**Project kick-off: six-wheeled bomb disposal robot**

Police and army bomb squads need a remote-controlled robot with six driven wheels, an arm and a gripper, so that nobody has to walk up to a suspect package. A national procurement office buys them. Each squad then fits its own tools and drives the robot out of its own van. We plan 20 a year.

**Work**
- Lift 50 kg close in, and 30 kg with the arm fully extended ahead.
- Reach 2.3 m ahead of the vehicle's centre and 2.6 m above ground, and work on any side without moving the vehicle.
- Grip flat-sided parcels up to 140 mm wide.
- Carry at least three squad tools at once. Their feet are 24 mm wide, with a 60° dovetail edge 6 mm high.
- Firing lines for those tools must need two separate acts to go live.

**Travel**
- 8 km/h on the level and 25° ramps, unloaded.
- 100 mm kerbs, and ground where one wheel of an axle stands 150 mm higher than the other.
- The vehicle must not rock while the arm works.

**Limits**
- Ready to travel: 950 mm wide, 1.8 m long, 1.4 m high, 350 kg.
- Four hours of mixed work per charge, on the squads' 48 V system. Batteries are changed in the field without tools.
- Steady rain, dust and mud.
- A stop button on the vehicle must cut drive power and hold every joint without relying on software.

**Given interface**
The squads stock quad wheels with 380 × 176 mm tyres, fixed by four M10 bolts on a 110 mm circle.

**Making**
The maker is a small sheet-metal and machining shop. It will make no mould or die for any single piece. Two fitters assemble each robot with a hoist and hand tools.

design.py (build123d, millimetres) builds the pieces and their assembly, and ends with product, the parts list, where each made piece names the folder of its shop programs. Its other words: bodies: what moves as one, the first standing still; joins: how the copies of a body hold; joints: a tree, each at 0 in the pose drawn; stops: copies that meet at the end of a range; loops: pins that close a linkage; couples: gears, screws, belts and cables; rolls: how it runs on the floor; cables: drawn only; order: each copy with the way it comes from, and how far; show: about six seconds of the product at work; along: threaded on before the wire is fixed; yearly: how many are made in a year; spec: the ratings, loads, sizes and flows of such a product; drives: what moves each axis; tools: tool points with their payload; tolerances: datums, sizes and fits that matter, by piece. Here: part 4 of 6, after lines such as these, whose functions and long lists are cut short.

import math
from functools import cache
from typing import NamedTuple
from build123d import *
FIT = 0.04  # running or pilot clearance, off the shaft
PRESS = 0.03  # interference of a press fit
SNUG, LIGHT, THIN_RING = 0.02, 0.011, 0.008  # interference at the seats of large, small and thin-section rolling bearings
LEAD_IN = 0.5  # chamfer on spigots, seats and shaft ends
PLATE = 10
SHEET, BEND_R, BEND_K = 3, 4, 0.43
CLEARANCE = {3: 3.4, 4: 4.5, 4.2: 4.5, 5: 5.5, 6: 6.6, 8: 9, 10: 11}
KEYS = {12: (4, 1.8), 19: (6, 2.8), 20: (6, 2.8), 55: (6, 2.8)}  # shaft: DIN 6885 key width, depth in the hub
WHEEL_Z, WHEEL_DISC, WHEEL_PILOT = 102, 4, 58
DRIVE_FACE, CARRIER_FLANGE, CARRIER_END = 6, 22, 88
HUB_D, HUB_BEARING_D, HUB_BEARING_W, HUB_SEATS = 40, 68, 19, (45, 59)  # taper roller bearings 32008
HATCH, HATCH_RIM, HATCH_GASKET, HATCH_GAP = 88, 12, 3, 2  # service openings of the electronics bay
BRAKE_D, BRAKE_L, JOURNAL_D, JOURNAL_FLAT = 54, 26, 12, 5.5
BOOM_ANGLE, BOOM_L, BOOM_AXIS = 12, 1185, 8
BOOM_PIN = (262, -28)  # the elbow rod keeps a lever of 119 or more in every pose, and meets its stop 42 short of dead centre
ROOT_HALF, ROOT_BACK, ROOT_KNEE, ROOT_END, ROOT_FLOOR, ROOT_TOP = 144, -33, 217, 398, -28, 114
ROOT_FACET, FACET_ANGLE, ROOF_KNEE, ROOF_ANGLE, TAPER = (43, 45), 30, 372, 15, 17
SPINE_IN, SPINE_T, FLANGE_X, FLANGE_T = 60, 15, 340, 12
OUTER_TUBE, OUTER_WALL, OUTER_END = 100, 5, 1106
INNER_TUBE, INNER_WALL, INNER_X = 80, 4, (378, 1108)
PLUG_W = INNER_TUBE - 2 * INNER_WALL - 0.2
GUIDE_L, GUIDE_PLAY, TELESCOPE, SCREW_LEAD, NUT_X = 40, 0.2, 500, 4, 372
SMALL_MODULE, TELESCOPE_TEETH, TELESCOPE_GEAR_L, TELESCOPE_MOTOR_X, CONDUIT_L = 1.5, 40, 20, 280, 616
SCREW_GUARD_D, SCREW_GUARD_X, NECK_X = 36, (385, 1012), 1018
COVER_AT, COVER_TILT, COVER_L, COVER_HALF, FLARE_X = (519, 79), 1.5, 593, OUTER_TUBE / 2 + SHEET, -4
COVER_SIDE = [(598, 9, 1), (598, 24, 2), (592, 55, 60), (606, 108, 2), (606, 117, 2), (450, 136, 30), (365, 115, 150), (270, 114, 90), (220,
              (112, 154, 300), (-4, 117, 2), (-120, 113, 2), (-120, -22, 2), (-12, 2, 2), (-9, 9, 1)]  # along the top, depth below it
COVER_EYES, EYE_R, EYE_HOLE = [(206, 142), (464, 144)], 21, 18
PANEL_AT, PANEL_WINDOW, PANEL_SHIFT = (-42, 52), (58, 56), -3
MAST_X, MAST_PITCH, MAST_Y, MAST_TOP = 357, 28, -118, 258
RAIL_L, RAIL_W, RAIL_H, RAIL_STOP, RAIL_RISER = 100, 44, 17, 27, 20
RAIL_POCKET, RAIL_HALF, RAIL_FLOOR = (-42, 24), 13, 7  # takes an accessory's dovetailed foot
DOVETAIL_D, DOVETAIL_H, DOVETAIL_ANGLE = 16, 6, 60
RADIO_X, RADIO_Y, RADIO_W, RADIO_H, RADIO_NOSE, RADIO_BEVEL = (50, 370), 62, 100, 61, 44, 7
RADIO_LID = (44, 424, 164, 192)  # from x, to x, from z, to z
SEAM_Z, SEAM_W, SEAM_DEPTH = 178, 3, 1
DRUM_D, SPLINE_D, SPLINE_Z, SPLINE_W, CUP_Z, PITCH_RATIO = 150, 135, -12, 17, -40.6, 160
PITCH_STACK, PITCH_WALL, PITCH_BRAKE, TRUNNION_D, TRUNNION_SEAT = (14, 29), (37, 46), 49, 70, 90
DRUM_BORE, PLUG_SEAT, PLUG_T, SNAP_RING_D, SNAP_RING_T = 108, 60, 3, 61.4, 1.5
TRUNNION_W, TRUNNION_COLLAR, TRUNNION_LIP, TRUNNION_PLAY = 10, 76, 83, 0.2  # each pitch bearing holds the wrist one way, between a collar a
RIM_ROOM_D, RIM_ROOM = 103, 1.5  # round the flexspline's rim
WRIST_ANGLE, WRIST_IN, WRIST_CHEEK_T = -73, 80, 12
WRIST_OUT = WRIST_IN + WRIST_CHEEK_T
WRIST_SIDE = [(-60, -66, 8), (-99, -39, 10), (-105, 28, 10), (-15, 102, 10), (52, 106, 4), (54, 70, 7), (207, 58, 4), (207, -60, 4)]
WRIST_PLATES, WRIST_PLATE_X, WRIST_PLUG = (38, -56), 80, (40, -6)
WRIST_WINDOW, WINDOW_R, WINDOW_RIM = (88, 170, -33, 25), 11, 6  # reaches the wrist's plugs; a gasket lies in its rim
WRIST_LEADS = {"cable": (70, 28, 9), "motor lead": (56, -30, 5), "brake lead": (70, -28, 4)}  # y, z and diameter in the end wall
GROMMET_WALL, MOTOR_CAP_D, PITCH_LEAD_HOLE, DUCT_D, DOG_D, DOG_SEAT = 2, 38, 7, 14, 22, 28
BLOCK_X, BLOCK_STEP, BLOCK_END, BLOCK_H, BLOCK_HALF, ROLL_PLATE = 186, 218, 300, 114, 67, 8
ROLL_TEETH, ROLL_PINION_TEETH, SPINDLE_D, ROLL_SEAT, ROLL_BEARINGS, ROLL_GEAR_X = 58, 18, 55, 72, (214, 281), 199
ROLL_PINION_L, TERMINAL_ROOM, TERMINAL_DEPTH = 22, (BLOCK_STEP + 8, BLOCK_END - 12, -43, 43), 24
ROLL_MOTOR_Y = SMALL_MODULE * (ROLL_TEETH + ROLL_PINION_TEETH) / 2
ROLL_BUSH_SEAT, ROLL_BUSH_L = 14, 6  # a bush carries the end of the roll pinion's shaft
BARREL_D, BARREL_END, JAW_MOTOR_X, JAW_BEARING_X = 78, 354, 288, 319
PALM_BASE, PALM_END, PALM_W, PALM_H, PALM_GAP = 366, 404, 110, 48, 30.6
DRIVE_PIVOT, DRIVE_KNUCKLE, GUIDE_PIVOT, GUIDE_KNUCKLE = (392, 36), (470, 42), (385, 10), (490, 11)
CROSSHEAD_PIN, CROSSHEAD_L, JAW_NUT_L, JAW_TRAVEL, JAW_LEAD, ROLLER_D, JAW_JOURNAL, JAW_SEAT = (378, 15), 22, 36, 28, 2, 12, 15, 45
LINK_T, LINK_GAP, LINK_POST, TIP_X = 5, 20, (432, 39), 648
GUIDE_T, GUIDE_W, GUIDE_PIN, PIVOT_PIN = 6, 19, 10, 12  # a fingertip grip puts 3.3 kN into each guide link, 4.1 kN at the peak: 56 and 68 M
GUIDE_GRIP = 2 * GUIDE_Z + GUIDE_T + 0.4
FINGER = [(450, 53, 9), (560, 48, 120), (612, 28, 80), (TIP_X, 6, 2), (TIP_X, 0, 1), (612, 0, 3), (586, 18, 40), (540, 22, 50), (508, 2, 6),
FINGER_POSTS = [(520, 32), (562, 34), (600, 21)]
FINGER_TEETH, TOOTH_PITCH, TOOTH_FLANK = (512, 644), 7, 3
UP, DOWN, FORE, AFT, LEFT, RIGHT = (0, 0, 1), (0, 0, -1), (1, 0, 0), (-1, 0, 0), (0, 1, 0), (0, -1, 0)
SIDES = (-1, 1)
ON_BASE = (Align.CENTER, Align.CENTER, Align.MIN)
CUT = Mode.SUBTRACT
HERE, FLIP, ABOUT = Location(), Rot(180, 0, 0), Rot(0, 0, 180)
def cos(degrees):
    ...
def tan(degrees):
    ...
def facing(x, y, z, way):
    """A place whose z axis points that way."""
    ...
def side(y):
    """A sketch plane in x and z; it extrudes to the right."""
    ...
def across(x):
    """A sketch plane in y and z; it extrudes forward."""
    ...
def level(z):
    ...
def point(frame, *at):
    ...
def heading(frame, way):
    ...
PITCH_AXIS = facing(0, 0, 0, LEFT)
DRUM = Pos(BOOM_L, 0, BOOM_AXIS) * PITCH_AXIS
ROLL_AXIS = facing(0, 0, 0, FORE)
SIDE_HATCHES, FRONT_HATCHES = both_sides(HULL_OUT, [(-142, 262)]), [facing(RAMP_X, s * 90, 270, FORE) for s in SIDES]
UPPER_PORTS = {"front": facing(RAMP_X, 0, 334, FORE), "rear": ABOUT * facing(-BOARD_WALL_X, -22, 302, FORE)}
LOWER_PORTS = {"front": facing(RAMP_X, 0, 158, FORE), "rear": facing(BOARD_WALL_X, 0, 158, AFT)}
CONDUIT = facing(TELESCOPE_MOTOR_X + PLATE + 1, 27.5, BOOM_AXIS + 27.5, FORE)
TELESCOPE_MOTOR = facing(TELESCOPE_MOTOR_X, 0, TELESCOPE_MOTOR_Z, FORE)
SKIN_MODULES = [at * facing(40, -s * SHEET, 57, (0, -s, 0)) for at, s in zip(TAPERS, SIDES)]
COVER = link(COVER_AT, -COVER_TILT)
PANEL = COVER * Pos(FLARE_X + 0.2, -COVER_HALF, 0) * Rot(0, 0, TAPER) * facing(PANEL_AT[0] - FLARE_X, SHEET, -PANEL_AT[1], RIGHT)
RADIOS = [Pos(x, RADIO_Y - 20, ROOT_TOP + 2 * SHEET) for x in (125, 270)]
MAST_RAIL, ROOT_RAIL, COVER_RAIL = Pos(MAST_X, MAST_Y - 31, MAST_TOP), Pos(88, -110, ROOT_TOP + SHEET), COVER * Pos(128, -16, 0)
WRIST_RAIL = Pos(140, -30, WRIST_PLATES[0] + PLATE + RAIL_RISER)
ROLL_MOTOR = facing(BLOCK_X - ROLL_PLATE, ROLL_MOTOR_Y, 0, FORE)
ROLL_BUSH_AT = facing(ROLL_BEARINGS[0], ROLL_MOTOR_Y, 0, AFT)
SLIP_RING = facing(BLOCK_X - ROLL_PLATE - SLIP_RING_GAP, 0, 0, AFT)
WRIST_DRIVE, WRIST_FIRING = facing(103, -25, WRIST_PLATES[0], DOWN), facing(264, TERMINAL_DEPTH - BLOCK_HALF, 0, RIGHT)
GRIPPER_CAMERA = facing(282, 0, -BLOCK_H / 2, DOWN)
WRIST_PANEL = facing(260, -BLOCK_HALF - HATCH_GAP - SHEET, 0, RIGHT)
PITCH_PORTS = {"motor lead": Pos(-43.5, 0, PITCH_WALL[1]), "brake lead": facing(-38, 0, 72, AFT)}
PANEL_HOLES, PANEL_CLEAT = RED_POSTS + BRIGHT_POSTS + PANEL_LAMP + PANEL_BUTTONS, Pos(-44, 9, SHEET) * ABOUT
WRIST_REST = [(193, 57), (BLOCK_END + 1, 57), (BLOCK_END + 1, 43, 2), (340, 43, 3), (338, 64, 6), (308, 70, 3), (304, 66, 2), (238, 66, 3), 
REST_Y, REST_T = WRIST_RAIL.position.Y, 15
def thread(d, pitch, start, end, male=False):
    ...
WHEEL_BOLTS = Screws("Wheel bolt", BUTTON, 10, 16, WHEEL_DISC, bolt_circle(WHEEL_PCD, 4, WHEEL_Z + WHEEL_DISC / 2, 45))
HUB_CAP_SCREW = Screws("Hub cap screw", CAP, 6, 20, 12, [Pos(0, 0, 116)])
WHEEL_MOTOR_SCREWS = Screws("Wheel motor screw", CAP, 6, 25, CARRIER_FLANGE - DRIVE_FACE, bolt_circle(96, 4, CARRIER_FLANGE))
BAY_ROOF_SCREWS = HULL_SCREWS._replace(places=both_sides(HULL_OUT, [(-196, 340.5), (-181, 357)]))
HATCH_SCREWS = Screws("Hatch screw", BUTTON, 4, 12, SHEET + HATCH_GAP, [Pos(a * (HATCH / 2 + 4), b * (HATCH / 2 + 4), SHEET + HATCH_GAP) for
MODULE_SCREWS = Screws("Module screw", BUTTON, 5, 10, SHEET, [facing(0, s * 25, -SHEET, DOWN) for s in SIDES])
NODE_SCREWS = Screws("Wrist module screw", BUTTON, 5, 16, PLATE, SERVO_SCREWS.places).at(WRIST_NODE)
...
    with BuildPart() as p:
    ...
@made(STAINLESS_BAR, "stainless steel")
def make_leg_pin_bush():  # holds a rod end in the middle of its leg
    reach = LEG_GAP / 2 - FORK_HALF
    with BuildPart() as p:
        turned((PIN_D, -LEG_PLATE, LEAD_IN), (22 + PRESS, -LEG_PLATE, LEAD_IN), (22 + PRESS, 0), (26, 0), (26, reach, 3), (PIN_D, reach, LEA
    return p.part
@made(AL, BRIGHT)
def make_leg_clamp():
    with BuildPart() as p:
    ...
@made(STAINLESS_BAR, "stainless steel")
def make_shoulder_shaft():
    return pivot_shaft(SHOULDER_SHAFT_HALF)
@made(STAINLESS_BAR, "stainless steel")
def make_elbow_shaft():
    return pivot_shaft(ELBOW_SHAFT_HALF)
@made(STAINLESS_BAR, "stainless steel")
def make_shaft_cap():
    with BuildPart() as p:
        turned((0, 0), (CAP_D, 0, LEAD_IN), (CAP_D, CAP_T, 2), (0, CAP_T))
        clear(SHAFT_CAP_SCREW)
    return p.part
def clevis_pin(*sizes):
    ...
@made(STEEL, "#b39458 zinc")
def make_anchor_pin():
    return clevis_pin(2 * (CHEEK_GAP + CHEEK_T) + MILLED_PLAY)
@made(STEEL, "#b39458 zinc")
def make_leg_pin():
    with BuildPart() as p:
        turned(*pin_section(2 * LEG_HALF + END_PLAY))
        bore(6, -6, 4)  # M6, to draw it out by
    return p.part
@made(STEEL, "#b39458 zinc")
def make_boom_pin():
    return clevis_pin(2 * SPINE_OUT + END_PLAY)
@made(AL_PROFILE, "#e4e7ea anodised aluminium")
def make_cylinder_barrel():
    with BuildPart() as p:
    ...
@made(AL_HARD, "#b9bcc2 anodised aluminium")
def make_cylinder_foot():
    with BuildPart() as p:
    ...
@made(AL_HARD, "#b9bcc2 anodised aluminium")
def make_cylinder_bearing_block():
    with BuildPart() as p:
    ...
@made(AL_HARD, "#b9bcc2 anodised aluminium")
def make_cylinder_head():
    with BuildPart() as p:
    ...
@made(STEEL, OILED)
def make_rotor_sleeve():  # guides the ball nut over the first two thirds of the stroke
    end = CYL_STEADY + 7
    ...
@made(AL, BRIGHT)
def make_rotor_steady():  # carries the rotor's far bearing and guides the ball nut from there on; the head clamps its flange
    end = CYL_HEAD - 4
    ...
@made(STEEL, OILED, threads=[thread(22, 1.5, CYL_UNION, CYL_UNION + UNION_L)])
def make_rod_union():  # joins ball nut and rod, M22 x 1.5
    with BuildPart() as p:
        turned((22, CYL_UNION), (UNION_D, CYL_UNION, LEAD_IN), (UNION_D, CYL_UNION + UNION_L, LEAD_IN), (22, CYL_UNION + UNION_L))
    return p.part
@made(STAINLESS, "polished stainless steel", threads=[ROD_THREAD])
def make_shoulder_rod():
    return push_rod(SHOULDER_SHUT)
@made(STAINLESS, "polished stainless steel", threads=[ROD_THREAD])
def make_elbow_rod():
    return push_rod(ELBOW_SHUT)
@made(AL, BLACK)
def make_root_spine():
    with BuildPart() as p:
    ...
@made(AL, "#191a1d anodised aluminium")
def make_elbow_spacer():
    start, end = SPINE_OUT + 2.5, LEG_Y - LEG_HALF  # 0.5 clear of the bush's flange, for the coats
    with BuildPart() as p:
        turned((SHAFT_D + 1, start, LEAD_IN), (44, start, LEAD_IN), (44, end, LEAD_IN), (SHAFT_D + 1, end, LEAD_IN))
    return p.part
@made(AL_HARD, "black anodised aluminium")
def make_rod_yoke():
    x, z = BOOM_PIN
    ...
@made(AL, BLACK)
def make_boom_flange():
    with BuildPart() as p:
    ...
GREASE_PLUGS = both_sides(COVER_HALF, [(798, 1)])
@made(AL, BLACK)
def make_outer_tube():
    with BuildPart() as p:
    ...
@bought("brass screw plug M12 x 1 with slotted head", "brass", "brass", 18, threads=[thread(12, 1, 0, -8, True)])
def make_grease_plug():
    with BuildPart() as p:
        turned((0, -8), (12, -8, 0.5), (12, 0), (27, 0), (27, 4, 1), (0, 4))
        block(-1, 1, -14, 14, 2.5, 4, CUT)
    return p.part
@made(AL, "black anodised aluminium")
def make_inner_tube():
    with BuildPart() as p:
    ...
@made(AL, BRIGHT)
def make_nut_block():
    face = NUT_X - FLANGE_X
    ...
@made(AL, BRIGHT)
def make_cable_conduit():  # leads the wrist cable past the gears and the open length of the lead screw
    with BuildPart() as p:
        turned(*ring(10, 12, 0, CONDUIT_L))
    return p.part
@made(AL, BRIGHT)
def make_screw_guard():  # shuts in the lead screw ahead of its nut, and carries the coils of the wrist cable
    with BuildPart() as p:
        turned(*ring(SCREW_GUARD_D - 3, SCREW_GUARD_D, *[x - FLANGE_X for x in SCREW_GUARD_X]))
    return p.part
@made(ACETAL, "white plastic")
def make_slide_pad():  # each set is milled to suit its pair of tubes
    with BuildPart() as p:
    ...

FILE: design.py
@made(ACETAL, BLACK_PLASTIC)
def make_mouth_guide():  # guides and wipes the inner tube
    seat = OUTER_TUBE - 2 * OUTER_WALL - 0.2
    with BuildPart() as p:
        with BuildSketch(across(OUTER_END - GUIDE_L)):
            with Locations((0, BOOM_AXIS)):
                RectangleRounded(seat, seat, 4)
                RectangleRounded(INNER_TUBE + 2 * GUIDE_PLAY, INNER_TUBE + 2 * GUIDE_PLAY, 6 + GUIDE_PLAY, mode=CUT)
        extrude(amount=GUIDE_L)
        bore(5.2, -14, -SHEET, *GUIDE_SCREWS.places)
    return p.part


@made(AL, BRIGHT)
def make_telescope_motor_plate():
    with BuildPart() as p:
        with BuildSketch():
            Rectangle(2 * SPINE_IN, 56)
            Circle(15.1, mode=CUT)
            discs(14, tuple(point(TELESCOPE_MOTOR.inverse() * CONDUIT, 0, 0, 0)[:2]), mode=CUT)
        extrude(amount=PLATE)
        clear(TELESCOPE_MOTOR_SCREWS)
        tap(MOTOR_PLATE_SCREWS.seen_from(TELESCOPE_MOTOR))
    return p.part


def hub_gear_blank(count, length):
    """A small gear's turned section: a hub 8 long, then the teeth."""
    tip = SMALL_MODULE * (count + 2)
    return [(JOURNAL_D, 0), (22, 0, LEAD_IN), (22, 8), (tip, 8), (tip, length), (JOURNAL_D, length)]


def hub_gear(count, length):
    with BuildPart() as p:
        teeth(SMALL_MODULE, count, 8, length)
        turned((0, 0), (22, 0, LEAD_IN), (22, 8), (0, 8))
        bore(JOURNAL_D, 0, length)
        keyway(JOURNAL_D, 0, length)
        tap(GEAR_GRUB)
    return p.part


@made(STEEL, OILED)
def make_telescope_gear():
    return hub_gear(TELESCOPE_TEETH, TELESCOPE_GEAR_L)


def root_skin_blank():
    """The right skin, seen from outside."""
    knee = ROOT_KNEE - setback(TAPER)
    along = lambda x: knee - setback(TAPER) + (x - ROOT_KNEE) / cos(TAPER)
    low, high = Vector(ROOT_BACK, ROOT_FACET[1]), Vector(ROOT_FACET[0], ROOT_TOP)
    crease = (high - low).normalized()
    foot = low + crease * (Vector(ROOT_BACK, ROOT_TOP) - low).dot(crease)
    corner = foot + (Vector(ROOT_BACK, ROOT_TOP) - foot) * 0.94 / cos(FACET_ANGLE)
    with BuildSketch() as flat:
        outline([(ROOT_BACK, ROOT_FLOOR - SHEET), (along(ROOT_END), ROOT_FLOOR - SHEET, 2), (along(ROOT_END), ROOT_TOP - 9), (along(ROOF_KNEE - 4), ROOT_TOP),
                 (high.X, high.Y), (corner.X, corner.Y, 8), (low.X, low.Y)])
        with Locations(low, high):
            Rectangle(8, 4, rotation=math.degrees(math.atan2(crease.Y, crease.X)), mode=CUT)
        bar((0, 0), (0, -60), 48, CUT)  # passes down over the elbow shaft
    bends = [(tuple(low - 9 * crease)[:2], tuple(high + 9 * crease)[:2], -FACET_ANGLE), ((knee, 150), (knee, -50), -TAPER)]
    return Blank(flat.sketch, bends, side(SHEET - ROOT_HALF), (100, 0))


def left_skin_blank():
    right = root_skin_blank()
    return right._replace(bends=[(a, b, -angle) for a, b, angle in right.bends], plane=side(ROOT_HALF))


@made(AL_SHEET, BLACK)
def make_right_root_skin():
    with BuildPart() as p:
        fold(root_skin_blank())
        clear(SKIN_SCREWS, MODULE_SCREWS.at(*SKIN_MODULES), MAST_FOOT_SCREWS)
    return p.part


@made(AL_SHEET, BLACK)
def make_left_root_skin():
    with BuildPart() as p:
        fold(left_skin_blank())
        clear(SKIN_SCREWS, MODULE_SCREWS.at(*SKIN_MODULES))
    return p.part


SOCKET_SEAT, GLAND_SEAT = facing(ROOT_BACK - SHEET, -120, 38, AFT), facing(55, 118, ROOT_FLOOR - SHEET, DOWN)
KEY_SEAT = facing(ROOT_BACK - SHEET, 105, 38, AFT)
RADIO_PORT = (205, RADIO_Y + 30)


def root_roof_blank():
    half = lambda x: ROOT_HALF - (x - ROOT_KNEE) * tan(TAPER)
    line = ROOT_BACK - SHEET + setback(90)
    down = lambda z: line + setback(90) - (ROOT_TOP + SHEET - z)
    narrow, tip = ROOT_HALF - 28, 508
    with BuildSketch() as flat:
        outline(mirrored([(down(ROOT_FLOOR - SHEET), ROOT_HALF, 2), (down(ROOT_FACET[1]), ROOT_HALF), (line - 5, narrow), (line + 5, narrow), (ROOT_FACET[0], ROOT_HALF), (ROOT_KNEE, ROOT_HALF),
                          (ROOF_KNEE - 3, half(ROOF_KNEE - 3)), (ROOF_KNEE - 3, half(ROOF_KNEE) - 6), (ROOF_KNEE + 3, half(ROOF_KNEE) - 6),
                          (ROOF_KNEE + (tip - ROOF_KNEE) / cos(ROOF_ANGLE), half(tip) - 6, 2)]))
        discs(20, RADIO_PORT, mode=CUT)
    return Blank(flat.sketch, [((line, -150), (line, 150), -90), ((ROOF_KNEE, 150), (ROOF_KNEE, -150), -ROOF_ANGLE)], level(ROOT_TOP), (100, 0))

@made(AL_SHEET, BLACK)
def make_root_roof():
    with BuildPart() as p:
        fold(root_roof_blank())
        clear(ROOF_SCREWS)
        clinch(RAIL_SCREWS.at(ROOT_RAIL), RADIO_SCREWS.at(*RADIOS))
        bore(20.4, -SHEET, 0, SOCKET_SEAT)
        bore(19.3, -SHEET, 0, KEY_SEAT)
    return p.part


def root_belly_blank():
    half, pin = ROOT_HALF - SHEET - 0.1 - setback(90), BOOM_PIN[0]
    with BuildSketch() as flat:
        outline(mirrored([(ROOT_BACK + 1, half - 5, 2), (150, half - 5), (150, half + 24, 3), (210, half + 24, 3), (210, half - 5), (235, half - 5),
                          (FLANGE_X - 1, 102, 2), (FLANGE_X - 1, 19, 2), (pin + 23, 19, 2), (pin + 23, 84, 4), (pin - 23, 84, 4), (pin - 23, 19, 2), (pin - 70, 19, 12)]))
    return Blank(flat.sketch, [((140, half), (220, half), 90), ((220, -half), (140, -half), 90)], level(ROOT_FLOOR - SHEET), (50, 0))


@made(AL_SHEET, BLACK)
def make_root_belly():
    with BuildPart() as p:
        fold(root_belly_blank())
        clear(BELLY_SCREWS)
        bore(20.4, -SHEET, 0, GLAND_SEAT)
        clinch(SKIN_SCREWS)
    return p.part


def boom_cover_blank(s):
    """The right (-1) or left half. The cover is too deep for the brake as one channel, so the halves are welded along the top and ground flush."""
    line = COVER_HALF - setback(90)
    unfolded = lambda x, depth, *radius: (x, s * (line - setback(90) + depth), *radius)
    with BuildSketch() as flat:
        rectangle(0, COVER_L, 0, s * (line + 9))
        outline([unfolded(*corner) for corner in COVER_SIDE])
        discs(2 * EYE_R, *[unfolded(*eye) for eye in COVER_EYES])
        discs(EYE_HOLE, *[unfolded(*eye) for eye in COVER_EYES], mode=CUT)
        if s < 0:
            with Locations(unfolded(*PANEL_AT)):
                RectangleRounded(*PANEL_WINDOW, 5, mode=CUT)
    flare, corner = [(FLARE_X, s * line), (FLARE_X, s * 250)], [(0, s * line), (COVER_L, s * line)]
    return Blank(flat.sketch, [(*flare[::s], TAPER), (*corner[::s], -90)], Plane(COVER * Pos(0, 0, -SHEET)), (100, s * 20))


def boom_cover(s):
    with BuildPart() as p:
        fold(boom_cover_blank(s))
        clear(COVER_SCREWS, GUIDE_SCREWS)
        bore(CLEARANCE[5], -2 * SHEET, SHEET, *PANEL_SCREWS.at(PANEL).places, PANEL * PANEL_CLEAT)
        bore(12.5, -SHEET, 0, *GREASE_PLUGS)
        clinch(RAIL_SCREWS.at(COVER_RAIL))
    return p.part


@made(AL_SHEET, GREY)
def make_right_boom_cover():
    return boom_cover(-1)


@made(AL_SHEET, GREY)
def make_left_boom_cover():
    return boom_cover(1)


@made(AL_SHEET, BLACK)
def make_terminal_panel():
    with BuildPart() as p:
        with BuildSketch():
            rectangle(-62, 22, -31, 31, 3)
            discs(8, *[(x + PANEL_SHIFT, y) for x, y in PANEL_HOLES], mode=CUT)  # M8 x 0.75
        extrude(amount=-SHEET)
        ports(PANEL_CLEAT)
        clinch(PANEL_SCREWS)
    return p.part


@made(AL, GREY)
def make_stow_hook():
    top = BOOM_AXIS - OUTER_TUBE / 2
    with BuildPart() as p:
        with BuildSketch(side(-14)):
            outline([(410, top), (459, top), (459, top - 7.5), (428, top - 7.5, 3), (418, -65, 10), (376, -77, 5), (371, -62, 5), (406, -54, 6)])
        extrude(amount=12)
        clear(HOOK_SCREWS)
    return p.part


MAST_FOOT_X, MAST_BEAD = (334, 396), (381, 389, 6)  # the bead runs down its face: from x, to x, height
MAST_PLUGS = [facing(MAST_FOOT_X[1], MAST_Y + 9, z, FORE) for z in (-23, 25, 73)]


def mast_foot_section():
    skin = lambda x: (x, (x - ROOT_KNEE) * tan(TAPER) - ROOT_HALF)
    x0, x1, height = MAST_BEAD
    bead = [(x0, MAST_Y), (x0 + 1, MAST_Y - height), (x1 - 1, MAST_Y - height), (x1, MAST_Y)]
    return [(MAST_FOOT_X[0], MAST_Y), *bead, (MAST_FOOT_X[1], MAST_Y), *map(skin, reversed(MAST_FOOT_X))]


@made(AL_PROFILE, BLACK)
def make_mast_foot():
    with BuildPart() as p:
        with BuildSketch(level(ROOT_FLOOR - SHEET)):
            outline(mast_foot_section())
        extrude(amount=132)
        tap(MAST_SCREWS.at(MAST_RIBS[0]), through=15)
        tap(MAST_SCREWS.at(MAST_RIBS[1]), MAST_FOOT_SCREWS)
        ports(*MAST_PLUGS)
    return p.part


@made(AL, BLACK)
def make_mast_rib():
    with BuildPart() as p:
        with BuildSketch(across(-PLATE / 2)):
            outline([(MAST_Y, ROOT_FLOOR - SHEET), (MAST_Y - 16, ROOT_FLOOR - SHEET, 3), (MAST_Y - 16, 66, 40), (MAST_Y - 60, MAST_TOP, 3), (MAST_Y, MAST_TOP, 3)])
            for out, z, width in ((26, 218, 24), (20, 168, 18), (15, 122, 11)):
                bar((MAST_Y - out, z - 6), (MAST_Y - out, z + 6), width, CUT)
        extrude(amount=PLATE)
        clear(MAST_SCREWS)
        tap(RAIL_SCREWS.at(MAST_RAIL).seen_from(MAST_RIBS[0]))
    return p.part


RAIL_CLAMP, RAIL_PLUNGER, RAIL_PLUG = facing(-22, -RAIL_W / 2, 11, RIGHT), facing(-RAIL_L / 2, 3, 11, AFT), facing(38, -RAIL_W / 2, 19, RIGHT)
DOVETAIL_NECK = DOVETAIL_D - 2 * DOVETAIL_H / tan(DOVETAIL_ANGLE)
DOVETAIL_ENDS = [(x - s * DOVETAIL_D / 2, RAIL_HALF - DOVETAIL_NECK / 2, RAIL_FLOOR) for x, s in zip(RAIL_POCKET, SIDES)]


@made(AL, "#3a3d3c anodised aluminium")
def make_accessory_rail():
    """A foot drops in between the pocket's ends, and the wing screw clamps it under the dovetail; there the plunger snaps into its heel."""
    (x0, y, _), (x1, _, _) = DOVETAIL_ENDS
    with BuildPart() as p:
        with BuildSketch():
            RectangleRounded(RAIL_L, RAIL_W, 3)
        extrude(amount=RAIL_STOP)
        block(-RAIL_L, RAIL_POCKET[1], -RAIL_W, RAIL_W, RAIL_H, RAIL_STOP, CUT)
        block(-RAIL_L, RAIL_L, -RAIL_HALF, RAIL_HALF, RAIL_H, RAIL_STOP, CUT)
        with BuildSketch(level(RAIL_FLOOR)):
            rectangle(*RAIL_POCKET, -RAIL_HALF, RAIL_HALF, 5.5)
        extrude(amount=RAIL_STOP, mode=CUT)
        with BuildSketch(across(x0)):
            outline([(y, RAIL_FLOOR), (y + DOVETAIL_D / 2, RAIL_FLOOR), (RAIL_HALF, RAIL_FLOOR + DOVETAIL_H), (y, RAIL_FLOOR + DOVETAIL_H)])
        extrude(amount=x1 - x0, mode=CUT)
        with Locations(*DOVETAIL_ENDS):
            Cone(DOVETAIL_D / 2, DOVETAIL_NECK / 2, DOVETAIL_H, align=ON_BASE, mode=CUT)
        clear(RAIL_SCREWS)
        bore(6, -10, 0, RAIL_CLAMP, RAIL_PLUNGER)
        ports(RAIL_PLUG)
    return p.part


def radio_box_blank():
    back, nose = setback(90), math.degrees(math.atan2(RADIO_H, RADIO_NOSE))
    x0, x1, half = RADIO_X[0] + back, RADIO_X[1] - setback(nose), RADIO_W / 2 - back
    wall, relief = RADIO_H - back, allowance(90) / 2 + 1
    with BuildSketch() as flat:
        outline(mirrored([(x0 - wall, half - relief, 2), (x0 + relief, half - relief), (x0 + relief, half + wall, 2), (x1 + RADIO_NOSE, half + wall), (x1 + 2, half + relief + 1),
                          (x1 - relief, half + relief), (x1 - relief, half - relief), (x1 + math.hypot(RADIO_H, RADIO_NOSE) - 4, half - relief, 2)]))
        discs(14, (RADIO_PORT[0], RADIO_PORT[1] - RADIO_Y), mode=CUT)
    return Blank(flat.sketch, tray_bends(x0, x1, half, nose), Plane((0, RADIO_Y, ROOT_TOP + SHEET)), (100, 0))


@made(AL_SHEET, BLACK)
def make_radio_box():
    with BuildPart() as p:
        fold(radio_box_blank())
        clear(RADIO_SCREWS.at(*RADIOS))
        clinch(RADIO_LID_SCREWS, EARTH_SCREW)
    return p.part


AERIALS = [Pos(x, RADIO_Y + y, RADIO_LID[3]) for x, y in ((185, 0), (345, 22))]
LID_TERMINAL = Pos(322, RADIO_Y - 20, RADIO_LID[3])


@made(AL, "#3c4144 paint")
def make_radio_lid():
    x0, x1, z0, z1 = RADIO_LID
    with BuildPart() as p:
        block(x0, x1, RADIO_Y - RADIO_W / 2 - 4, RADIO_Y + RADIO_W / 2 + 4, z0, z1)
        chamfer(p.edges().group_by(Axis.Z)[-1].filter_by(Axis.X), RADIO_BEVEL)
        for inset, top in ((-0.2, ROOT_TOP + SHEET + RADIO_H), (4, z1 - 4)):
            with BuildSketch(level(z0)):
                rectangle(x0 + 3 + inset, x1 - 3 - inset, RADIO_Y - RADIO_W / 2 + inset, RADIO_Y + RADIO_W / 2 - inset, 5.5)
            extrude(amount=top - z0, mode=CUT)
        for s in SIDES:
            block(x0, x1, RADIO_Y + s * (RADIO_W / 2 + 4 - SEAM_DEPTH), RADIO_Y + s * RADIO_W, SEAM_Z - SEAM_W / 2, SEAM_Z + SEAM_W / 2, CUT)
        clear(RADIO_LID_SCREWS)
        bore(16, -5, 0, *AERIALS)  # M16 x 1
        bore(8, -5, 0, LID_TERMINAL)  # M8 x 0.75
    return p.part


# ---------------------------------------------------------------- wrist pitch drive

PITCH_ENCODER = Pos(0, 0, WRIST_OUT - 6.5) * FLIP
SNAP_GROOVE = [PITCH_ENCODER.position.Z + PLUG_T + z for z in (0, SNAP_RING_T + 0.1)]


@made(AL, "black anodised aluminium")
def make_pitch_housing():
    half, shoulder, end = PLUG_W / 2, INNER_X[1] - BOOM_L, NECK_X - BOOM_L
    with BuildPart() as p:
        with BuildSketch(level(-half)) as plan:
            Circle(DRUM_D / 2)
            rectangle(end, 0, -half, half, 3)
            fillet([v for v in plan.vertices() if shoulder < v.X < 0], 11)
        extrude(amount=PLUG_W)
        with BuildSketch(level(-half), level(half - 2)):  # clears the tube's inside corners
            for s in SIDES:
                rectangle(end - 12, shoulder + 10, s * (half - 2), s * (half + 22), 11)
        extrude(amount=2, mode=CUT)
        bore(DRUM_BORE, -half, half)
        bore(SPLINE_D, SPLINE_Z, half)
        block(end - 1, -60, -11, 11, 0, half, CUT)  # cable channel
        tap(SPLINE_SCREWS, DRUM_SCREWS, NECK_SCREWS.seen_from(DRUM))
    return p.part


@made(AL, "black anodised aluminium")
def make_pitch_bearing_cover():
    face, end, spigot = -PLUG_W / 2, 2 - WRIST_IN, DRUM_BORE - 0.06  # it centres the flexspline within 0.03
    with BuildPart() as p:
        turned((TRUNNION_SEAT - PRESS, end, LEAD_IN), (112, end, 2), (112, face - PLATE), (DRUM_D, face - PLATE, 1), (DRUM_D, face), (spigot, face),
               (spigot, face + 3, LEAD_IN), (103, face + 3), (103, face - 8), (TRUNNION_LIP, face - 8), (TRUNNION_LIP, end + 11), (TRUNNION_SEAT - PRESS, end + 11))
        clear(DRUM_SCREWS)
    return p.part


@made(AL_HARD, BRIGHT)
def make_pitch_hub():
    collar, relief = 3 - WRIST_IN, TRUNNION_D - 0.2
    with BuildPart() as p:
        turned((16, -WRIST_IN - 4, LEAD_IN), (30 - FIT, -WRIST_IN - 4, LEAD_IN), (30 - FIT, -WRIST_IN), (TRUNNION_COLLAR, -WRIST_IN, LEAD_IN), (TRUNNION_COLLAR, collar),
               (TRUNNION_D + SNUG, collar), (TRUNNION_D + SNUG, collar + TRUNNION_W), (relief, collar + TRUNNION_W + 1),
               (relief, CUP_Z, 3), (32 - FIT, CUP_Z), (32 - FIT, CUP_Z + 5, LEAD_IN), (21 - LIGHT, CUP_Z + 5, LEAD_IN), (21 - LIGHT, CUP_Z - 0.5), (16, CUP_Z - 0.5))
        tap(CUP_SCREWS, TRUNNION_SCREWS)
    return p.part


@made(AL, "black anodised aluminium")
def make_pitch_motor_housing():
    start, end = SPLINE_Z + SPLINE_W, WRIST_OUT - 0.5
    seat, collar = PITCH_ENCODER.position.Z, WRIST_IN - TRUNNION_PLAY
    with BuildPart() as p:
        turned((100, start + RIM_ROOM, LEAD_IN), (RIM_ROOM_D, start + RIM_ROOM), (RIM_ROOM_D, start), (SPLINE_D - 0.1, start, 1), (SPLINE_D - 0.1, PITCH_WALL[1], 1),
               (TRUNNION_COLLAR, PITCH_WALL[1]), (TRUNNION_COLLAR, collar), (TRUNNION_D + SNUG, collar), (TRUNNION_D + SNUG, end, LEAD_IN),
               (PLUG_SEAT, end, LEAD_IN), (PLUG_SEAT, seat), (PLUG_SEAT - 2, seat), (PLUG_SEAT - 2, PITCH_BRAKE), (27, PITCH_BRAKE), (27, PITCH_WALL[1]), (32 - LIGHT, PITCH_WALL[1]),
               (32 - LIGHT, PITCH_WALL[0], LEAD_IN), (96, PITCH_WALL[0]), (96, PITCH_STACK[1]), (100, PITCH_STACK[1]))
        bore(SNAP_RING_D, *SNAP_GROOVE)
        clear(SPLINE_SCREWS)
        tap(BRAKE_SCREWS.at(Pos(0, 0, PITCH_BRAKE)), RETAINER_SCREWS, through=PITCH_BRAKE - PITCH_WALL[0])
        with BuildSketch(level(10)):  # cable way
            rectangle(-90, -53, -9, 9, 8.5)
        extrude(amount=PITCH_WALL[1], mode=CUT)
        bore(PITCH_LEAD_HOLE, -10, 1, *PITCH_PORTS.values())
    return p.part


@made(AL, BRIGHT)
def make_encoder_plug():  # slips in against a shoulder, under a snap ring
    with BuildPart() as p:
        turned((0, 0), (PLUG_SEAT - FIT, 0, 0.3), (PLUG_SEAT - FIT, -PLUG_T), (0, -PLUG_T))
        tap(ENCODER_SCREWS, through=PLUG_T)
    return p.part


@bought("snap ring for a 60 bore, SB 60 x 1.5", "spring steel", OILED, 5, flexible=True)
def make_snap_ring():
    with BuildPart() as p:
        turned(*ring(SNAP_RING_D - 4.6, SNAP_RING_D, 0, SNAP_RING_T))
        block(0, SNAP_RING_D, -4, 4, 0, SNAP_RING_T, CUT)
    return p.part


@made(AL_SHEET, BRIGHT)
def make_bearing_retainer():  # holds the pitch motor's bearing against the wave generator's thrust
    with BuildPart() as p:
        turned(*ring(27, 56, PITCH_WALL[0] - SHEET, PITCH_WALL[0]))
        clear(RETAINER_SCREWS)
    return p.part


PITCH_SHAFT_FLATS = [(6.5, SPLINE_Z + SPLINE_W + 6.6, CUP_Z + 5), (JOURNAL_FLAT, PITCH_BRAKE + 2, 74.5)]  # x, from z, to z


@made("steel C45", OILED)
def make_pitch_motor_shaft():
    hub = SPLINE_Z + SPLINE_W + 7.4
    with BuildPart() as p:
        turned((0, CUP_Z), (JOURNAL_D + THIN_RING, CUP_Z, LEAD_IN), (JOURNAL_D + THIN_RING, CUP_Z + 5), (14 - FIT, CUP_Z + 5), (14 - FIT, hub),
               (22, hub), (22, PITCH_STACK[0]), (62 - FIT, PITCH_STACK[0], LEAD_IN), (62 - FIT, PITCH_STACK[1]), (66, PITCH_STACK[1]),
               (66, PITCH_STACK[1] + 2), (19, PITCH_STACK[1] + 2), (19, PITCH_WALL[0]), (15 + LIGHT, PITCH_WALL[0]), (15 + LIGHT, PITCH_BRAKE + 2, LEAD_IN), (JOURNAL_D, PITCH_BRAKE + 2), (JOURNAL_D, 74.5, LEAD_IN), (0, 74.5))
        for x, z0, z1 in PITCH_SHAFT_FLATS:
            block(x, 8, -7, 7, z0, z1, CUT)
    return p.part


# ---------------------------------------------------------------- wrist

# Cheeks, plates, end wall and roll housing shut in the wrist's electronics; their seams are bedded in polyurethane sealant

def wrist_window(rim, mode=Mode.ADD):
    x0, x1, z0, z1 = WRIST_WINDOW
    rectangle(x0 - rim, x1 + rim, z0 - rim, z1 + rim, WINDOW_R + rim, mode)


def wrist_cheek(y, seat):
    with BuildPart() as p:
        with BuildSketch(side(y)):
            outline(WRIST_SIDE)
            Circle(seat / 2, mode=CUT)
            wrist_window(0, CUT)
            outline([(-90, -28, 11), (-56, -50, 11), (-56, 52, 11), (-92, 22, 11)], CUT)  # lightening
            outline([(-50, 57, 11), (40, 57, 11), (40, 94, 11), (-12, 91, 11)], CUT)
        extrude(amount=WRIST_CHEEK_T)
        with BuildSketch(side(WRIST_OUT), side(HATCH_GAP - WRIST_OUT)):
            wrist_window(WINDOW_RIM)
        extrude(amount=HATCH_GAP, mode=CUT)
        clear(WRIST_SCREWS, WRIST_COVER_SCREWS, WRIST_PLATE_SCREWS, TRUNNION_SCREWS.at(PITCH_AXIS))
    return p.part


@made("foam", RUBBER)
def make_window_gasket():  # closed-cell EPDM
    with BuildPart() as p:
        with BuildSketch(side(HATCH_GASKET / 2)):
            wrist_window(WINDOW_RIM - 0.3)
            wrist_window(0, CUT)
        extrude(amount=HATCH_GASKET)
    return p.part


@made(AL, BLACK)
def make_driven_wrist_cheek():
    return wrist_cheek(-WRIST_IN, 30)


@made(AL, BLACK)
def make_idle_wrist_cheek():
    with BuildPart() as p:
        add(wrist_cheek(WRIST_OUT, TRUNNION_LIP))
        bore(TRUNNION_SEAT - PRESS, WRIST_IN, WRIST_IN + TRUNNION_W, PITCH_AXIS)
    return p.part


@made(AL_SHEET, "#1e1f23 paint")
def make_wrist_cover():
    with BuildPart() as p:
        with BuildSketch(side(-WRIST_OUT)):
            outline(WRIST_SIDE)
            discs(16, WRIST_PLUG, mode=CUT)
            discs(5.5, (-8, 78), mode=CUT)
        extrude(amount=SHEET)
        clear(WRIST_COVER_SCREWS)
    return p.part


def wrist_plate(z, tapped=(), cleared=()):
    with BuildPart() as p:
        block(WRIST_PLATE_X, BLOCK_X, -WRIST_IN, WRIST_IN, z, z + PLATE)
        tap(WRIST_COVER_SCREWS, WRIST_PLATE_SCREWS, WRIST_WALL_SCREWS)
        tap(*tapped, through=PLATE)
        clear(*cleared)
    return p.part


@made(AL, BLACK)
def make_wrist_front_plate():
    return wrist_plate(WRIST_PLATES[0], tapped=[RISER_SCREWS.at(WRIST_RAIL)], cleared=[WRIST_DRIVE_SCREWS.at(WRIST_DRIVE)])


@made(AL, BLACK)
def make_wrist_back_plate():
    return wrist_plate(WRIST_PLATES[1], cleared=[NODE_SCREWS])


@made(AL_SHEET, BLACK)
def make_wrist_end_wall():  # sheds the rain that runs off the drum
    with BuildPart() as p:
        with BuildSketch(across(WRIST_PLATE_X - SHEET)):
            rectangle(0.1 - WRIST_IN, WRIST_IN - 0.1, WRIST_PLATES[1], WRIST_PLATES[0] + PLATE)
            discs(MOTOR_CAP_D, (ROLL_MOTOR_Y, 0), mode=CUT)
            for y, z, d in WRIST_LEADS.values():
                discs(d + 2 * GROMMET_WALL, (y, z), mode=CUT)
        extrude(amount=SHEET)
        clear(WRIST_WALL_SCREWS)
    return p.part


BLOCK_PLUG, BLOCK_CLEAT = (facing(212, -WRIST_IN, z, RIGHT) for z in (-3, 12))
BLOCK_DUCT, REST_PLUG = facing(0, -57, 0, FORE), facing(215, REST_Y - REST_T / 2, 69, RIGHT)
DUCT_MOUTH = BLOCK_DUCT * Pos(0, 0, BLOCK_X - ROLL_PLATE) * Rot(0, 180, 0)


@made(AL, BRIGHT)
def make_roll_motor_plate():
    with BuildPart() as p:
        with BuildSketch(across(BLOCK_X - ROLL_PLATE)):
            rectangle(0.5 - WRIST_IN, WRIST_IN - 0.5, WRIST_PLATES[1] + PLATE + 0.5, WRIST_PLATES[0] - 0.5, 2)
            discs(22, (ROLL_MOTOR_Y, 0), mode=CUT)
            discs(DOG_SEAT, (0, 0), mode=CUT)
            discs(DUCT_D, (BLOCK_DUCT.position.Y, 0), mode=CUT)
        extrude(amount=ROLL_PLATE)
        clear(ROLL_PLATE_SCREWS, ROLL_MOTOR_SCREWS.at(ROLL_MOTOR))
        tap(SLIP_RING_STUDS.at(SLIP_RING), through=ROLL_PLATE)
    return p.part


@made(AL, "#141416 paint")
def make_roll_housing():
    with BuildPart() as p:
        block(BLOCK_X, BLOCK_STEP, -WRIST_IN, WRIST_IN, -BLOCK_H / 2, BLOCK_H / 2)
        block(BLOCK_X, BLOCK_END, -BLOCK_HALF, BLOCK_HALF, -BLOCK_H / 2, BLOCK_H / 2)
        with BuildSketch(across(BLOCK_X)):  # gear room
            Circle(47)
            bar((0, 0), (ROLL_MOTOR_Y, 0), 33)
        extrude(amount=ROLL_BEARINGS[0] - BLOCK_X, mode=CUT)
        bore(ROLL_SEAT - 6, BLOCK_X, BLOCK_END, ROLL_AXIS)
        for seat in ((BLOCK_X, ROLL_BEARINGS[0] + 9), (ROLL_BEARINGS[1], BLOCK_END)):
            bore(ROLL_SEAT - PRESS, *seat, ROLL_AXIS)
        bore(80, BLOCK_END - 8, BLOCK_END, ROLL_AXIS)
        with BuildSketch(side(BLOCK_HALF), side(TERMINAL_DEPTH - BLOCK_HALF)):
            rectangle(*TERMINAL_ROOM, 11)
        extrude(amount=TERMINAL_DEPTH, mode=CUT)
        bore(DUCT_D, BLOCK_X, BLOCK_STEP + 9, BLOCK_DUCT)
        bore(ROLL_BUSH_SEAT, -ROLL_BUSH_L - 1, 0, ROLL_BUSH_AT)
        ports(BLOCK_PLUG, BLOCK_CLEAT)
        tap(WRIST_SCREWS, WRIST_COVER_SCREWS, ROLL_PLATE_SCREWS, BLOCK_COVER_SCREWS, REST_SCREWS, CAMERA_SCREWS.at(GRIPPER_CAMERA), FIRING_SCREWS.at(WRIST_FIRING))
    return p.part


@made(AL, BLACK)
def make_accessory_rest():  # steadies a long tool that sits on the wrist's rail
    with BuildPart() as p:
        with BuildSketch(side(REST_Y + REST_T / 2)):
            outline(WRIST_REST)
        extrude(amount=REST_T)
        clear(REST_SCREWS)
        ports(REST_PLUG)
    return p.part


def on_block(x0, x1, z0, z1, radius, mode=Mode.ADD):
    rectangle(x0 - WRIST_PANEL.position.X, x1 - WRIST_PANEL.position.X, z0, z1, radius, mode)


BLOCK_COVER = (BLOCK_STEP + 1, BLOCK_END, -BLOCK_H / 2, BLOCK_H / 2, 3)


@made("foam", RUBBER)
def make_block_gasket():  # closed-cell EPDM
    with BuildPart() as p:
        with BuildSketch(level(-SHEET - HATCH_GAP)):
            on_block(*BLOCK_COVER)
            on_block(*TERMINAL_ROOM, 11, CUT)
        extrude(amount=HATCH_GASKET)
        clear(BLOCK_COVER_SCREWS.seen_from(WRIST_PANEL))
    return p.part


def block_cover(*holes):
    with BuildPart() as p:
        with BuildSketch():
            on_block(*BLOCK_COVER)
            for d, centres in holes:
                discs(d, *centres, mode=CUT)
        extrude(amount=-SHEET)
        clear(BLOCK_COVER_SCREWS.seen_from(WRIST_PANEL))
    return p.part


CAMERA_PORT = (-12, -33)


@made(AL_SHEET, "#141416 paint")
def make_wrist_terminal_cover():
    return block_cover((8, PANEL_HOLES), (7, [CAMERA_PORT]))  # the terminals' holes are M8 x 0.75


@made(AL_SHEET, "#141416 paint")
def make_wrist_blank_cover():
    return block_cover()


SPINDLE_THREAD = thread(SPINDLE_D, 2, ROLL_GEAR_X - 11, ROLL_GEAR_X - 3, True)
SPINDLE_KEY_L, SPINDLE_KEY_SEAT = 14, Pos(SPINDLE_D / 2 - 3.5, 0, ROLL_GEAR_X + 7.5)


@bought("parallel key DIN 6885 B 6 x 6 x 14, square ends", "steel", "bright steel", 4)
def make_spindle_key():  # as deep as the hollow spindle's wall allows; its flank bears 73 MPa at the peak torque
    with BuildPart() as p:
        block(0, 6, -3, 3, -SPINDLE_KEY_L / 2, SPINDLE_KEY_L / 2)
    return p.part

@made(AL_HARD, "#6f7274 anodised aluminium", threads=[SPINDLE_THREAD])
def make_roll_barrel():
    start, relief, shoulder = SPINDLE_THREAD["from"][2], SPINDLE_THREAD["to"][2], ROLL_BEARINGS[1] + 9
    with BuildPart() as p:
        turned((43, start, LEAD_IN), (SPINDLE_D, start, 1.3), (SPINDLE_D, relief), (SPINDLE_D - 3, relief), (SPINDLE_D - 3, relief + 4), (SPINDLE_D + SNUG, relief + 4), (SPINDLE_D + SNUG, shoulder), (60, shoulder, LEAD_IN),
               (60, BLOCK_END + 3), (BARREL_D, BLOCK_END + 3, 1), (BARREL_D, BARREL_END, LEAD_IN), (JAW_SEAT - PRESS, BARREL_END, LEAD_IN), (JAW_SEAT - PRESS, JAW_BEARING_X), (39, JAW_BEARING_X), (39, JAW_MOTOR_X + 6),
               (22, JAW_MOTOR_X + 6), (22, JAW_MOTOR_X, LEAD_IN), (43, JAW_MOTOR_X))
        with BuildSketch(Plane(SPINDLE_KEY_SEAT * across(0).location)):
            SlotCenterToCenter(SPINDLE_KEY_L, 6, rotation=90)
        extrude(amount=6, mode=CUT)
        clear(JAW_MOTOR_SCREWS.at(Pos(0, 0, JAW_MOTOR_X)))
        tap(PALM_SCREWS.seen_from(ROLL_AXIS))
    return p.part


@made(AL, BRIGHT)
def make_slip_ring_dog():  # turns the slip ring's rotor with the barrel, and houses the jaw motor's plug
    start, step, end = SLIP_RING.position.X + 2, BLOCK_X + 1, BLOCK_X + 12
    with BuildPart() as p:
        turned((8.1, start), (DOG_D, start, LEAD_IN), (DOG_D, step), (42.9, step, LEAD_IN), (42.9, end, LEAD_IN), (36, end, LEAD_IN), (36, step + 2), (18, step + 2), (18, start + 7), (8.1, start + 7))
        tap(DOG_GRUB, through=10)
    return p.part


def roll_gear_blank():
    tip = SMALL_MODULE * (ROLL_TEETH + 2)
    return [(SPINDLE_D + 0.1, 0), (tip, 0), (tip, 12), (62, 12), (62, 15), (SPINDLE_D + 0.1, 15)]


@made(STEEL, OILED)
def make_roll_gear():
    with BuildPart() as p:
        teeth(SMALL_MODULE, ROLL_TEETH, 0, 15)
        turned(*roll_gear_blank(), mode=Mode.INTERSECT)
        keyway(SPINDLE_D, 0, 15)
    return p.part


@made(STEEL, OILED)
def make_roll_pinion():
    return hub_gear(ROLL_PINION_TEETH, ROLL_PINION_L)


# ---------------------------------------------------------------- gripper

JAW_THREAD = thread(JOURNAL_D, JAW_LEAD, PALM_BASE - 6, 433, True)  # Tr12 x 2; the nut's flanks bear 14.5 MPa at the rated force
JAW_NUT_THREAD = thread(JAW_JOURNAL, 1, JAW_BEARING_X + 25, JAW_BEARING_X + 35, True)


@made(STEEL, OILED, threads=[JAW_THREAD, JAW_NUT_THREAD])
def make_jaw_screw():
    start = JAW_MOTOR_X + 11
    (seat, step), (relief, end) = ((t["from"][2], t["to"][2]) for t in (JAW_NUT_THREAD, JAW_THREAD))
    with BuildPart() as p:
        turned((0, start + 15), (JOURNAL_D, start + 15), (JOURNAL_D, start, LEAD_IN), (22, start, LEAD_IN), (22, JAW_BEARING_X, LEAD_IN), (JAW_JOURNAL, JAW_BEARING_X),
               (JAW_JOURNAL, seat - 2), (JAW_JOURNAL - 1.5, seat - 2), (JAW_JOURNAL - 1.5, seat), (JAW_JOURNAL, seat), (JAW_JOURNAL, step, 0.6),
               (JOURNAL_D - 2.5, step), (JOURNAL_D - 2.5, relief), (JOURNAL_D, relief), (JOURNAL_D, end, 1.2), (0, end))
        with BuildSketch(across(4)):  # slot for the gearmotor's key
            bar((0, start - 5), (0, start + 12.5), KEYS[JOURNAL_D][0])
        extrude(amount=10, mode=CUT)
    return p.part


@made(AL_HARD, "#6f7274 anodised aluminium")
def make_palm():
    with BuildPart() as p:
        with BuildSketch(across(BARREL_END)) as base:
            Circle(BARREL_D / 2)
            RectangleRounded(PALM_W, PALM_H, 4)
            fillet(base.vertices().sort_by_distance((0, 0, 0))[:4], 9)
        extrude(amount=PALM_BASE - BARREL_END)
        with BuildSketch(across(PALM_BASE)):
            RectangleRounded(PALM_W, PALM_H, 4)
            RectangleRounded(PALM_W - 6, PALM_GAP, 4.5, mode=CUT)
        extrude(amount=PALM_END - PALM_BASE)
        block(PALM_BASE + 18, PALM_END, -PALM_W, PALM_W, -PALM_GAP / 2, PALM_GAP / 2, CUT)
        rod(JAW_SEAT - 0.2, JAW_BEARING_X + 25, BARREL_END, ROLL_AXIS)
        bore(30, JAW_BEARING_X, PALM_BASE, ROLL_AXIS)
        clear(PALM_SCREWS)
        with BuildSketch():
            discs(10 - PRESS, *[(DRIVE_PIVOT[0], s * DRIVE_PIVOT[1]) for s in SIDES])
            discs(PIVOT_PIN, *[(GUIDE_PIVOT[0], s * GUIDE_PIVOT[1]) for s in SIDES])
        extrude(amount=PALM_H, both=True, mode=CUT)
        tap(PIVOT_GRUBS)
    return p.part


CROSSHEAD_THREAD = dict(thread(JOURNAL_D, JAW_LEAD, 0, 0), **{"from": [-CROSSHEAD_L / 2, 0, 0], "to": [JAW_NUT_L - CROSSHEAD_L / 2, 0, 0]})


@made("phosphor bronze", "bronze", threads=[CROSSHEAD_THREAD])
def make_crosshead():
    with BuildPart() as p:
        with BuildSketch():
            outline(mirrored([(-CROSSHEAD_L / 2, 23, 4), (CROSSHEAD_L / 2, 23, 4), (CROSSHEAD_L / 2, 10, 5.5), (JAW_NUT_L - CROSSHEAD_L / 2, 10, 2)]))
            discs(8 - PRESS, *[(0, s * CROSSHEAD_PIN[1]) for s in SIDES], mode=CUT)
        extrude(amount=LINK_GAP / 2 - 0.1, both=True)
        bore(JOURNAL_D, -JAW_NUT_L, JAW_NUT_L, ROLL_AXIS)
    return p.part


@made(STEEL, "nickel")
def make_drive_link():  # a roller runs in its hardened slot
    pivot, pin = Vector(DRIVE_PIVOT), Vector(CROSSHEAD_PIN)
    inward = (pin - pivot).normalized()
    nearest, toe = pivot + inward * (DRIVE_PIVOT[1] - CROSSHEAD_PIN[1] - 0.2), pin - inward * 1.2
    with BuildPart() as p:
        with BuildSketch():
            bar(DRIVE_PIVOT, DRIVE_KNUCKLE, 20)
            bar(DRIVE_PIVOT, (toe.X, toe.Y), 23)
            discs(28, DRIVE_PIVOT)
            bar((nearest.X, nearest.Y), CROSSHEAD_PIN, ROLLER_D + 0.3, CUT)
            discs(10 + FIT, DRIVE_PIVOT, DRIVE_KNUCKLE, mode=CUT)
            discs(8, LINK_POST, mode=CUT)
        extrude(amount=LINK_T)
    return p.part


@made(STEEL, "nickel")
def make_guide_link():
    with BuildPart() as p:
        with BuildSketch():
            bar(GUIDE_PIVOT, GUIDE_KNUCKLE, GUIDE_W)
            discs(PIVOT_PIN + 2, GUIDE_PIVOT, mode=CUT)
            discs(GUIDE_PIN + 2, GUIDE_KNUCKLE, mode=CUT)
        extrude(amount=GUIDE_T)
    return p.part


@made(STEEL, "nickel")
def make_finger_plate():
    with BuildPart() as p:
        with BuildSketch() as plan:
            outline(FINGER)
            rim = plan.wire()
            steps = [rim.location_at(k * TOOTH_PITCH / rim.length).position for k in range(int(rim.length / TOOTH_PITCH))]
            for spot in steps:  # serrates the gripping edge
                if FINGER_TEETH[0] < spot.X < FINGER_TEETH[1] and plan.face().is_inside(spot + (0, 1, 0)):
                    with Locations(spot):
                        Rectangle(TOOTH_FLANK, TOOTH_FLANK, rotation=45 + Vector(FORE).get_signed_angle(rim.tangent_at(spot), Vector(UP)), mode=CUT)
            discs(10 - PRESS, DRIVE_KNUCKLE, mode=CUT)
            discs(GUIDE_PIN, GUIDE_KNUCKLE, mode=CUT)
            discs(CLEARANCE[5], *FINGER_POSTS, mode=CUT)
        extrude(amount=LINK_T)
    return p.part


GUIDE_PIN_HEAD, GUIDE_PIN_PLAY = (15, 2.5), FIT


@made(STEEL, "zinc steel")
def make_guide_pivot():  # let through the whole of the palm's cheek, whose edge bears 250 MPa at the peak; retaining compound and a set screw keep it there
    seat, neck, (head, height) = (PALM_GAP - PALM_H) / 2, GUIDE_T + 0.6, GUIDE_PIN_HEAD
    with BuildPart() as p:
        turned((0, seat), (PIVOT_PIN - FIT, seat, 0.3), (PIVOT_PIN - FIT, neck), (head, neck), (head, neck + height, 1), (0, neck + height))
    return p.part


@made(STEEL, OILED)
def make_guide_pin():
    return clevis_pin(GUIDE_GRIP, GUIDE_PIN, GUIDE_PIN_HEAD, GUIDE_PIN_PLAY)


@made(STAINLESS_BAR, "stainless steel")
def make_finger_post():
    with BuildPart() as p:
        turned((0, -PALM_GAP / 2), (12, -PALM_GAP / 2, LEAD_IN), (12, PALM_GAP / 2, LEAD_IN), (0, PALM_GAP / 2))
        tap(FINGER_SCREWS.seen_from(Pos(*FINGER_POSTS[0])))
    return p.part


@made(STAINLESS_BAR, "stainless steel")
def make_link_post():
    half = [(0, LINK_GAP / 2 + LINK_T), (8 + PRESS, LINK_GAP / 2 + LINK_T, LEAD_IN), (8 + PRESS, LINK_GAP / 2), (16, LINK_GAP / 2, LEAD_IN)]
    with BuildPart() as p:
        turned(*mirrored(half))
    return p.part


# ---------------------------------------------------------------- putting it together

PLACES, FLANKS, BODIES, JOINS = {}, {}, {"hull": []}, []
JOINTS, STOPS, LOOPS, COUPLES, DRIVES, TYRES = [], [], [], [], [], []


class Bench:
    """A group of copies and the order in which they go together. Places and ways are given in its frame."""

    def __init__(self, name, frame, body):
        self.name, self.frame, self.body, self.steps = name, frame, body, []

    def aside(self, name, at=HERE, body=None):
        return Bench(f"{self.name} {name}", self.frame * at, body or self.body)

    def copy(self, make, at, body=None, **joins):
        places = PLACES.setdefault(make.piece, [])
        places.append(self.frame * at)
        name = f"{make.piece}-{len(places)}"
        BODIES.setdefault(body or self.body, []).append(name)
        JOINS.extend([name, other, kind] for kind, other in joins.items())
        return name

    def step(self, names, way, travel):
        self.steps.append({"put": names, "from": heading(self.frame, way), "travel": travel} if way else {"put": names})
        return names

    def arriving(self, move):
        """The last step's copies have made this move, given outward, before their own."""
        last = self.steps[-1]
        last["path"] = [list(Vector(last.pop("from")) * last.pop("travel")), heading(self.frame, move)]

    def put(self, make, at=HERE, way=None, travel=30, body=None, **joins):
        return self.step([self.copy(make, at, body, **joins)], way, travel)[0]

    def fit(self, make, *places, travel=30, body=None, **joins):
        """Each copy comes down the z axis of its place."""
        ways = {}
        for at in places:
            ways.setdefault(tuple(heading(at, UP)), []).append(self.copy(make, at, body, **joins))
        return [name for way, names in ways.items() for name in self.step(names, way, travel)]

    def screw(self, *patterns, body=None, clear_by=10):
        for screws in patterns:
            self.fit(screw(*screws[:4]), *screws.places, travel=screws.length + screws.sunk + clear_by, body=body)

    def clinch(self, sheet, *patterns, way_in=None):
        """Presses a nut for each screw into the far face of a sheet."""
        for screws in patterns:
            for at in screws.places:
                self.fit(CLINCH_NUTS[screws.d], at * Pos(0, 0, -screws.grip - SHEET) * FLIP, press=sheet)
                if way_in:
                    self.arriving(way_in)

    def unit(self, makes, at=HERE, way=None, travel=30, moving=None, turn=0, body=None, **joins):
        """The fixed and the moving part of a bought unit."""
        return self.step([self.copy(makes[0], at, body, **joins), self.copy(makes[1], at * Rot(0, 0, turn), moving)], way, travel)

    def take(self, group, way, travel):
        self.steps.append({"group": group.name, "steps": group.steps})
        self.step([f"@{group.name}"], way, travel)

def copies(name):
    return [place * SHAPES[name]() for place in PLACES[name]]


def pressed(shaft, *rings):
    JOINS.extend([shaft, other, "press"] for other in rings)


def bonded(shaft, hub):
    JOINS.append([shaft, hub, "glue"])  # anaerobic retaining compound


def axis(frame):
    return {"at": point(frame, 0, 0, 0), "axis": heading(frame, UP)}


def joint(name, kind, on, moves, frame, **more):
    JOINTS.append({"name": name, "type": kind, "on": on, "moves": moves, **axis(frame), **more})


def spins(body, on, frame):
    joint(body, "hinge", on, body, frame)


def couple(follows, driver, ratio, *between, **more):
    COUPLES.append({"follows": follows, "drive": driver, "ratio": ratio, "between": list(between), **more})


def drive(name, by, rated, peak, speed, brake=True):
    DRIVES.append({"joint": name, "by": list(by), "rated": rated, "peak": peak, "speed": speed, "brake": brake})


def stop(name, at, *between):
    STOPS.append({"joint": name, "at": at, "between": list(between)})


def add_wheel_drive(bench, name, at, screws):
    unit = bench.aside(f"{name} drive", at)
    carrier = unit.put(make_hub_carrier)
    outer, inner = WHEEL_BEARING
    inboard, outboard = ([unit.copy(outer, Pos(0, 0, z), press=carrier), unit.copy(inner, Pos(0, 0, z), name)] for z in (HUB_SEATS[0] - HUB_BEARING_W, HUB_SEATS[1]))
    unit.step(outboard, UP, 50)
    unit.fit(HUB_SEAL, Pos(0, 0, CARRIER_END - 9), press=carrier)
    hub = unit.put(make_wheel_hub, HERE, UP, 90, name)  # a tube through the empty inboard seat backs the outboard inner ring
    plug = unit.put(make_hub_plug, HERE, UP, 30, name)
    unit.step(inboard, DOWN, 50)  # the outer ring is pressed against the carrier's flange, the inner against the hub's
    pressed(hub, inboard[1], outboard[1], plug)
    unit.put(HUB_NUT, Pos(0, 0, HUB_SEATS[0] - HUB_BEARING_W - 9), DOWN, 30, name)
    motor = unit.unit(WHEEL_MOTOR, Pos(0, 0, DRIVE_FACE), DOWN, 60, name)
    unit.screw(WHEEL_MOTOR_SCREWS)
    bench.take(unit, heading(at, UP), 180)
    bench.screw(screws.at(at), clear_by=90)
    spins(name, bench.body, facing(*unit.frame.position, LEFT))
    drive(name, motor, 50, 120, 780)  # 500 W give the rated torque up to 6.4 km/h, and 9.3 km/h on the level
    return name, unit.frame


def add_wheel(robot, name, at):
    middle = at * Pos(0, 0, WHEEL_Z)
    wheel = [robot.copy(make, middle * place, name) for make, place in ((make_tyre, HERE), (make_rim, HERE), (make_valve, VALVE_SEAT))]
    robot.step(wheel, heading(at, UP), 120)
    robot.fit(make_hub_cap, at, travel=90, body=name)
    robot.screw(WHEEL_BOLTS.at(at), HUB_CAP_SCREW.at(at), body=name)
    TYRES.append([name, wheel[0]])


def add_board(bench, make, at):
    bench.fit(BOARD_SPACER, *BOARD_STUDS.at(at).places)
    bench.fit(make, at)
    bench.screw(BOARD_SCREWS.at(at))


def add_grommets(bench, end, wall):
    bench.fit(UPPER_GROMMET, UPPER_PORTS[end], press=wall)
    bench.fit(LOWER_GROMMET, LOWER_PORTS[end], press=wall)


def add_hatches(robot):
    """They close once the leads of the deck's gearmotor and slip ring are plugged in."""
    robot.put(make_bay_roof, HERE, AFT, 50)
    robot.screw(BAY_ROOF_SCREWS)
    hatches = SIDE_HATCHES + FRONT_HATCHES
    robot.fit(make_hatch_gasket, *hatches)
    robot.fit(make_hatch_cover, *hatches)
    robot.screw(HATCH_SCREWS.at(*hatches))
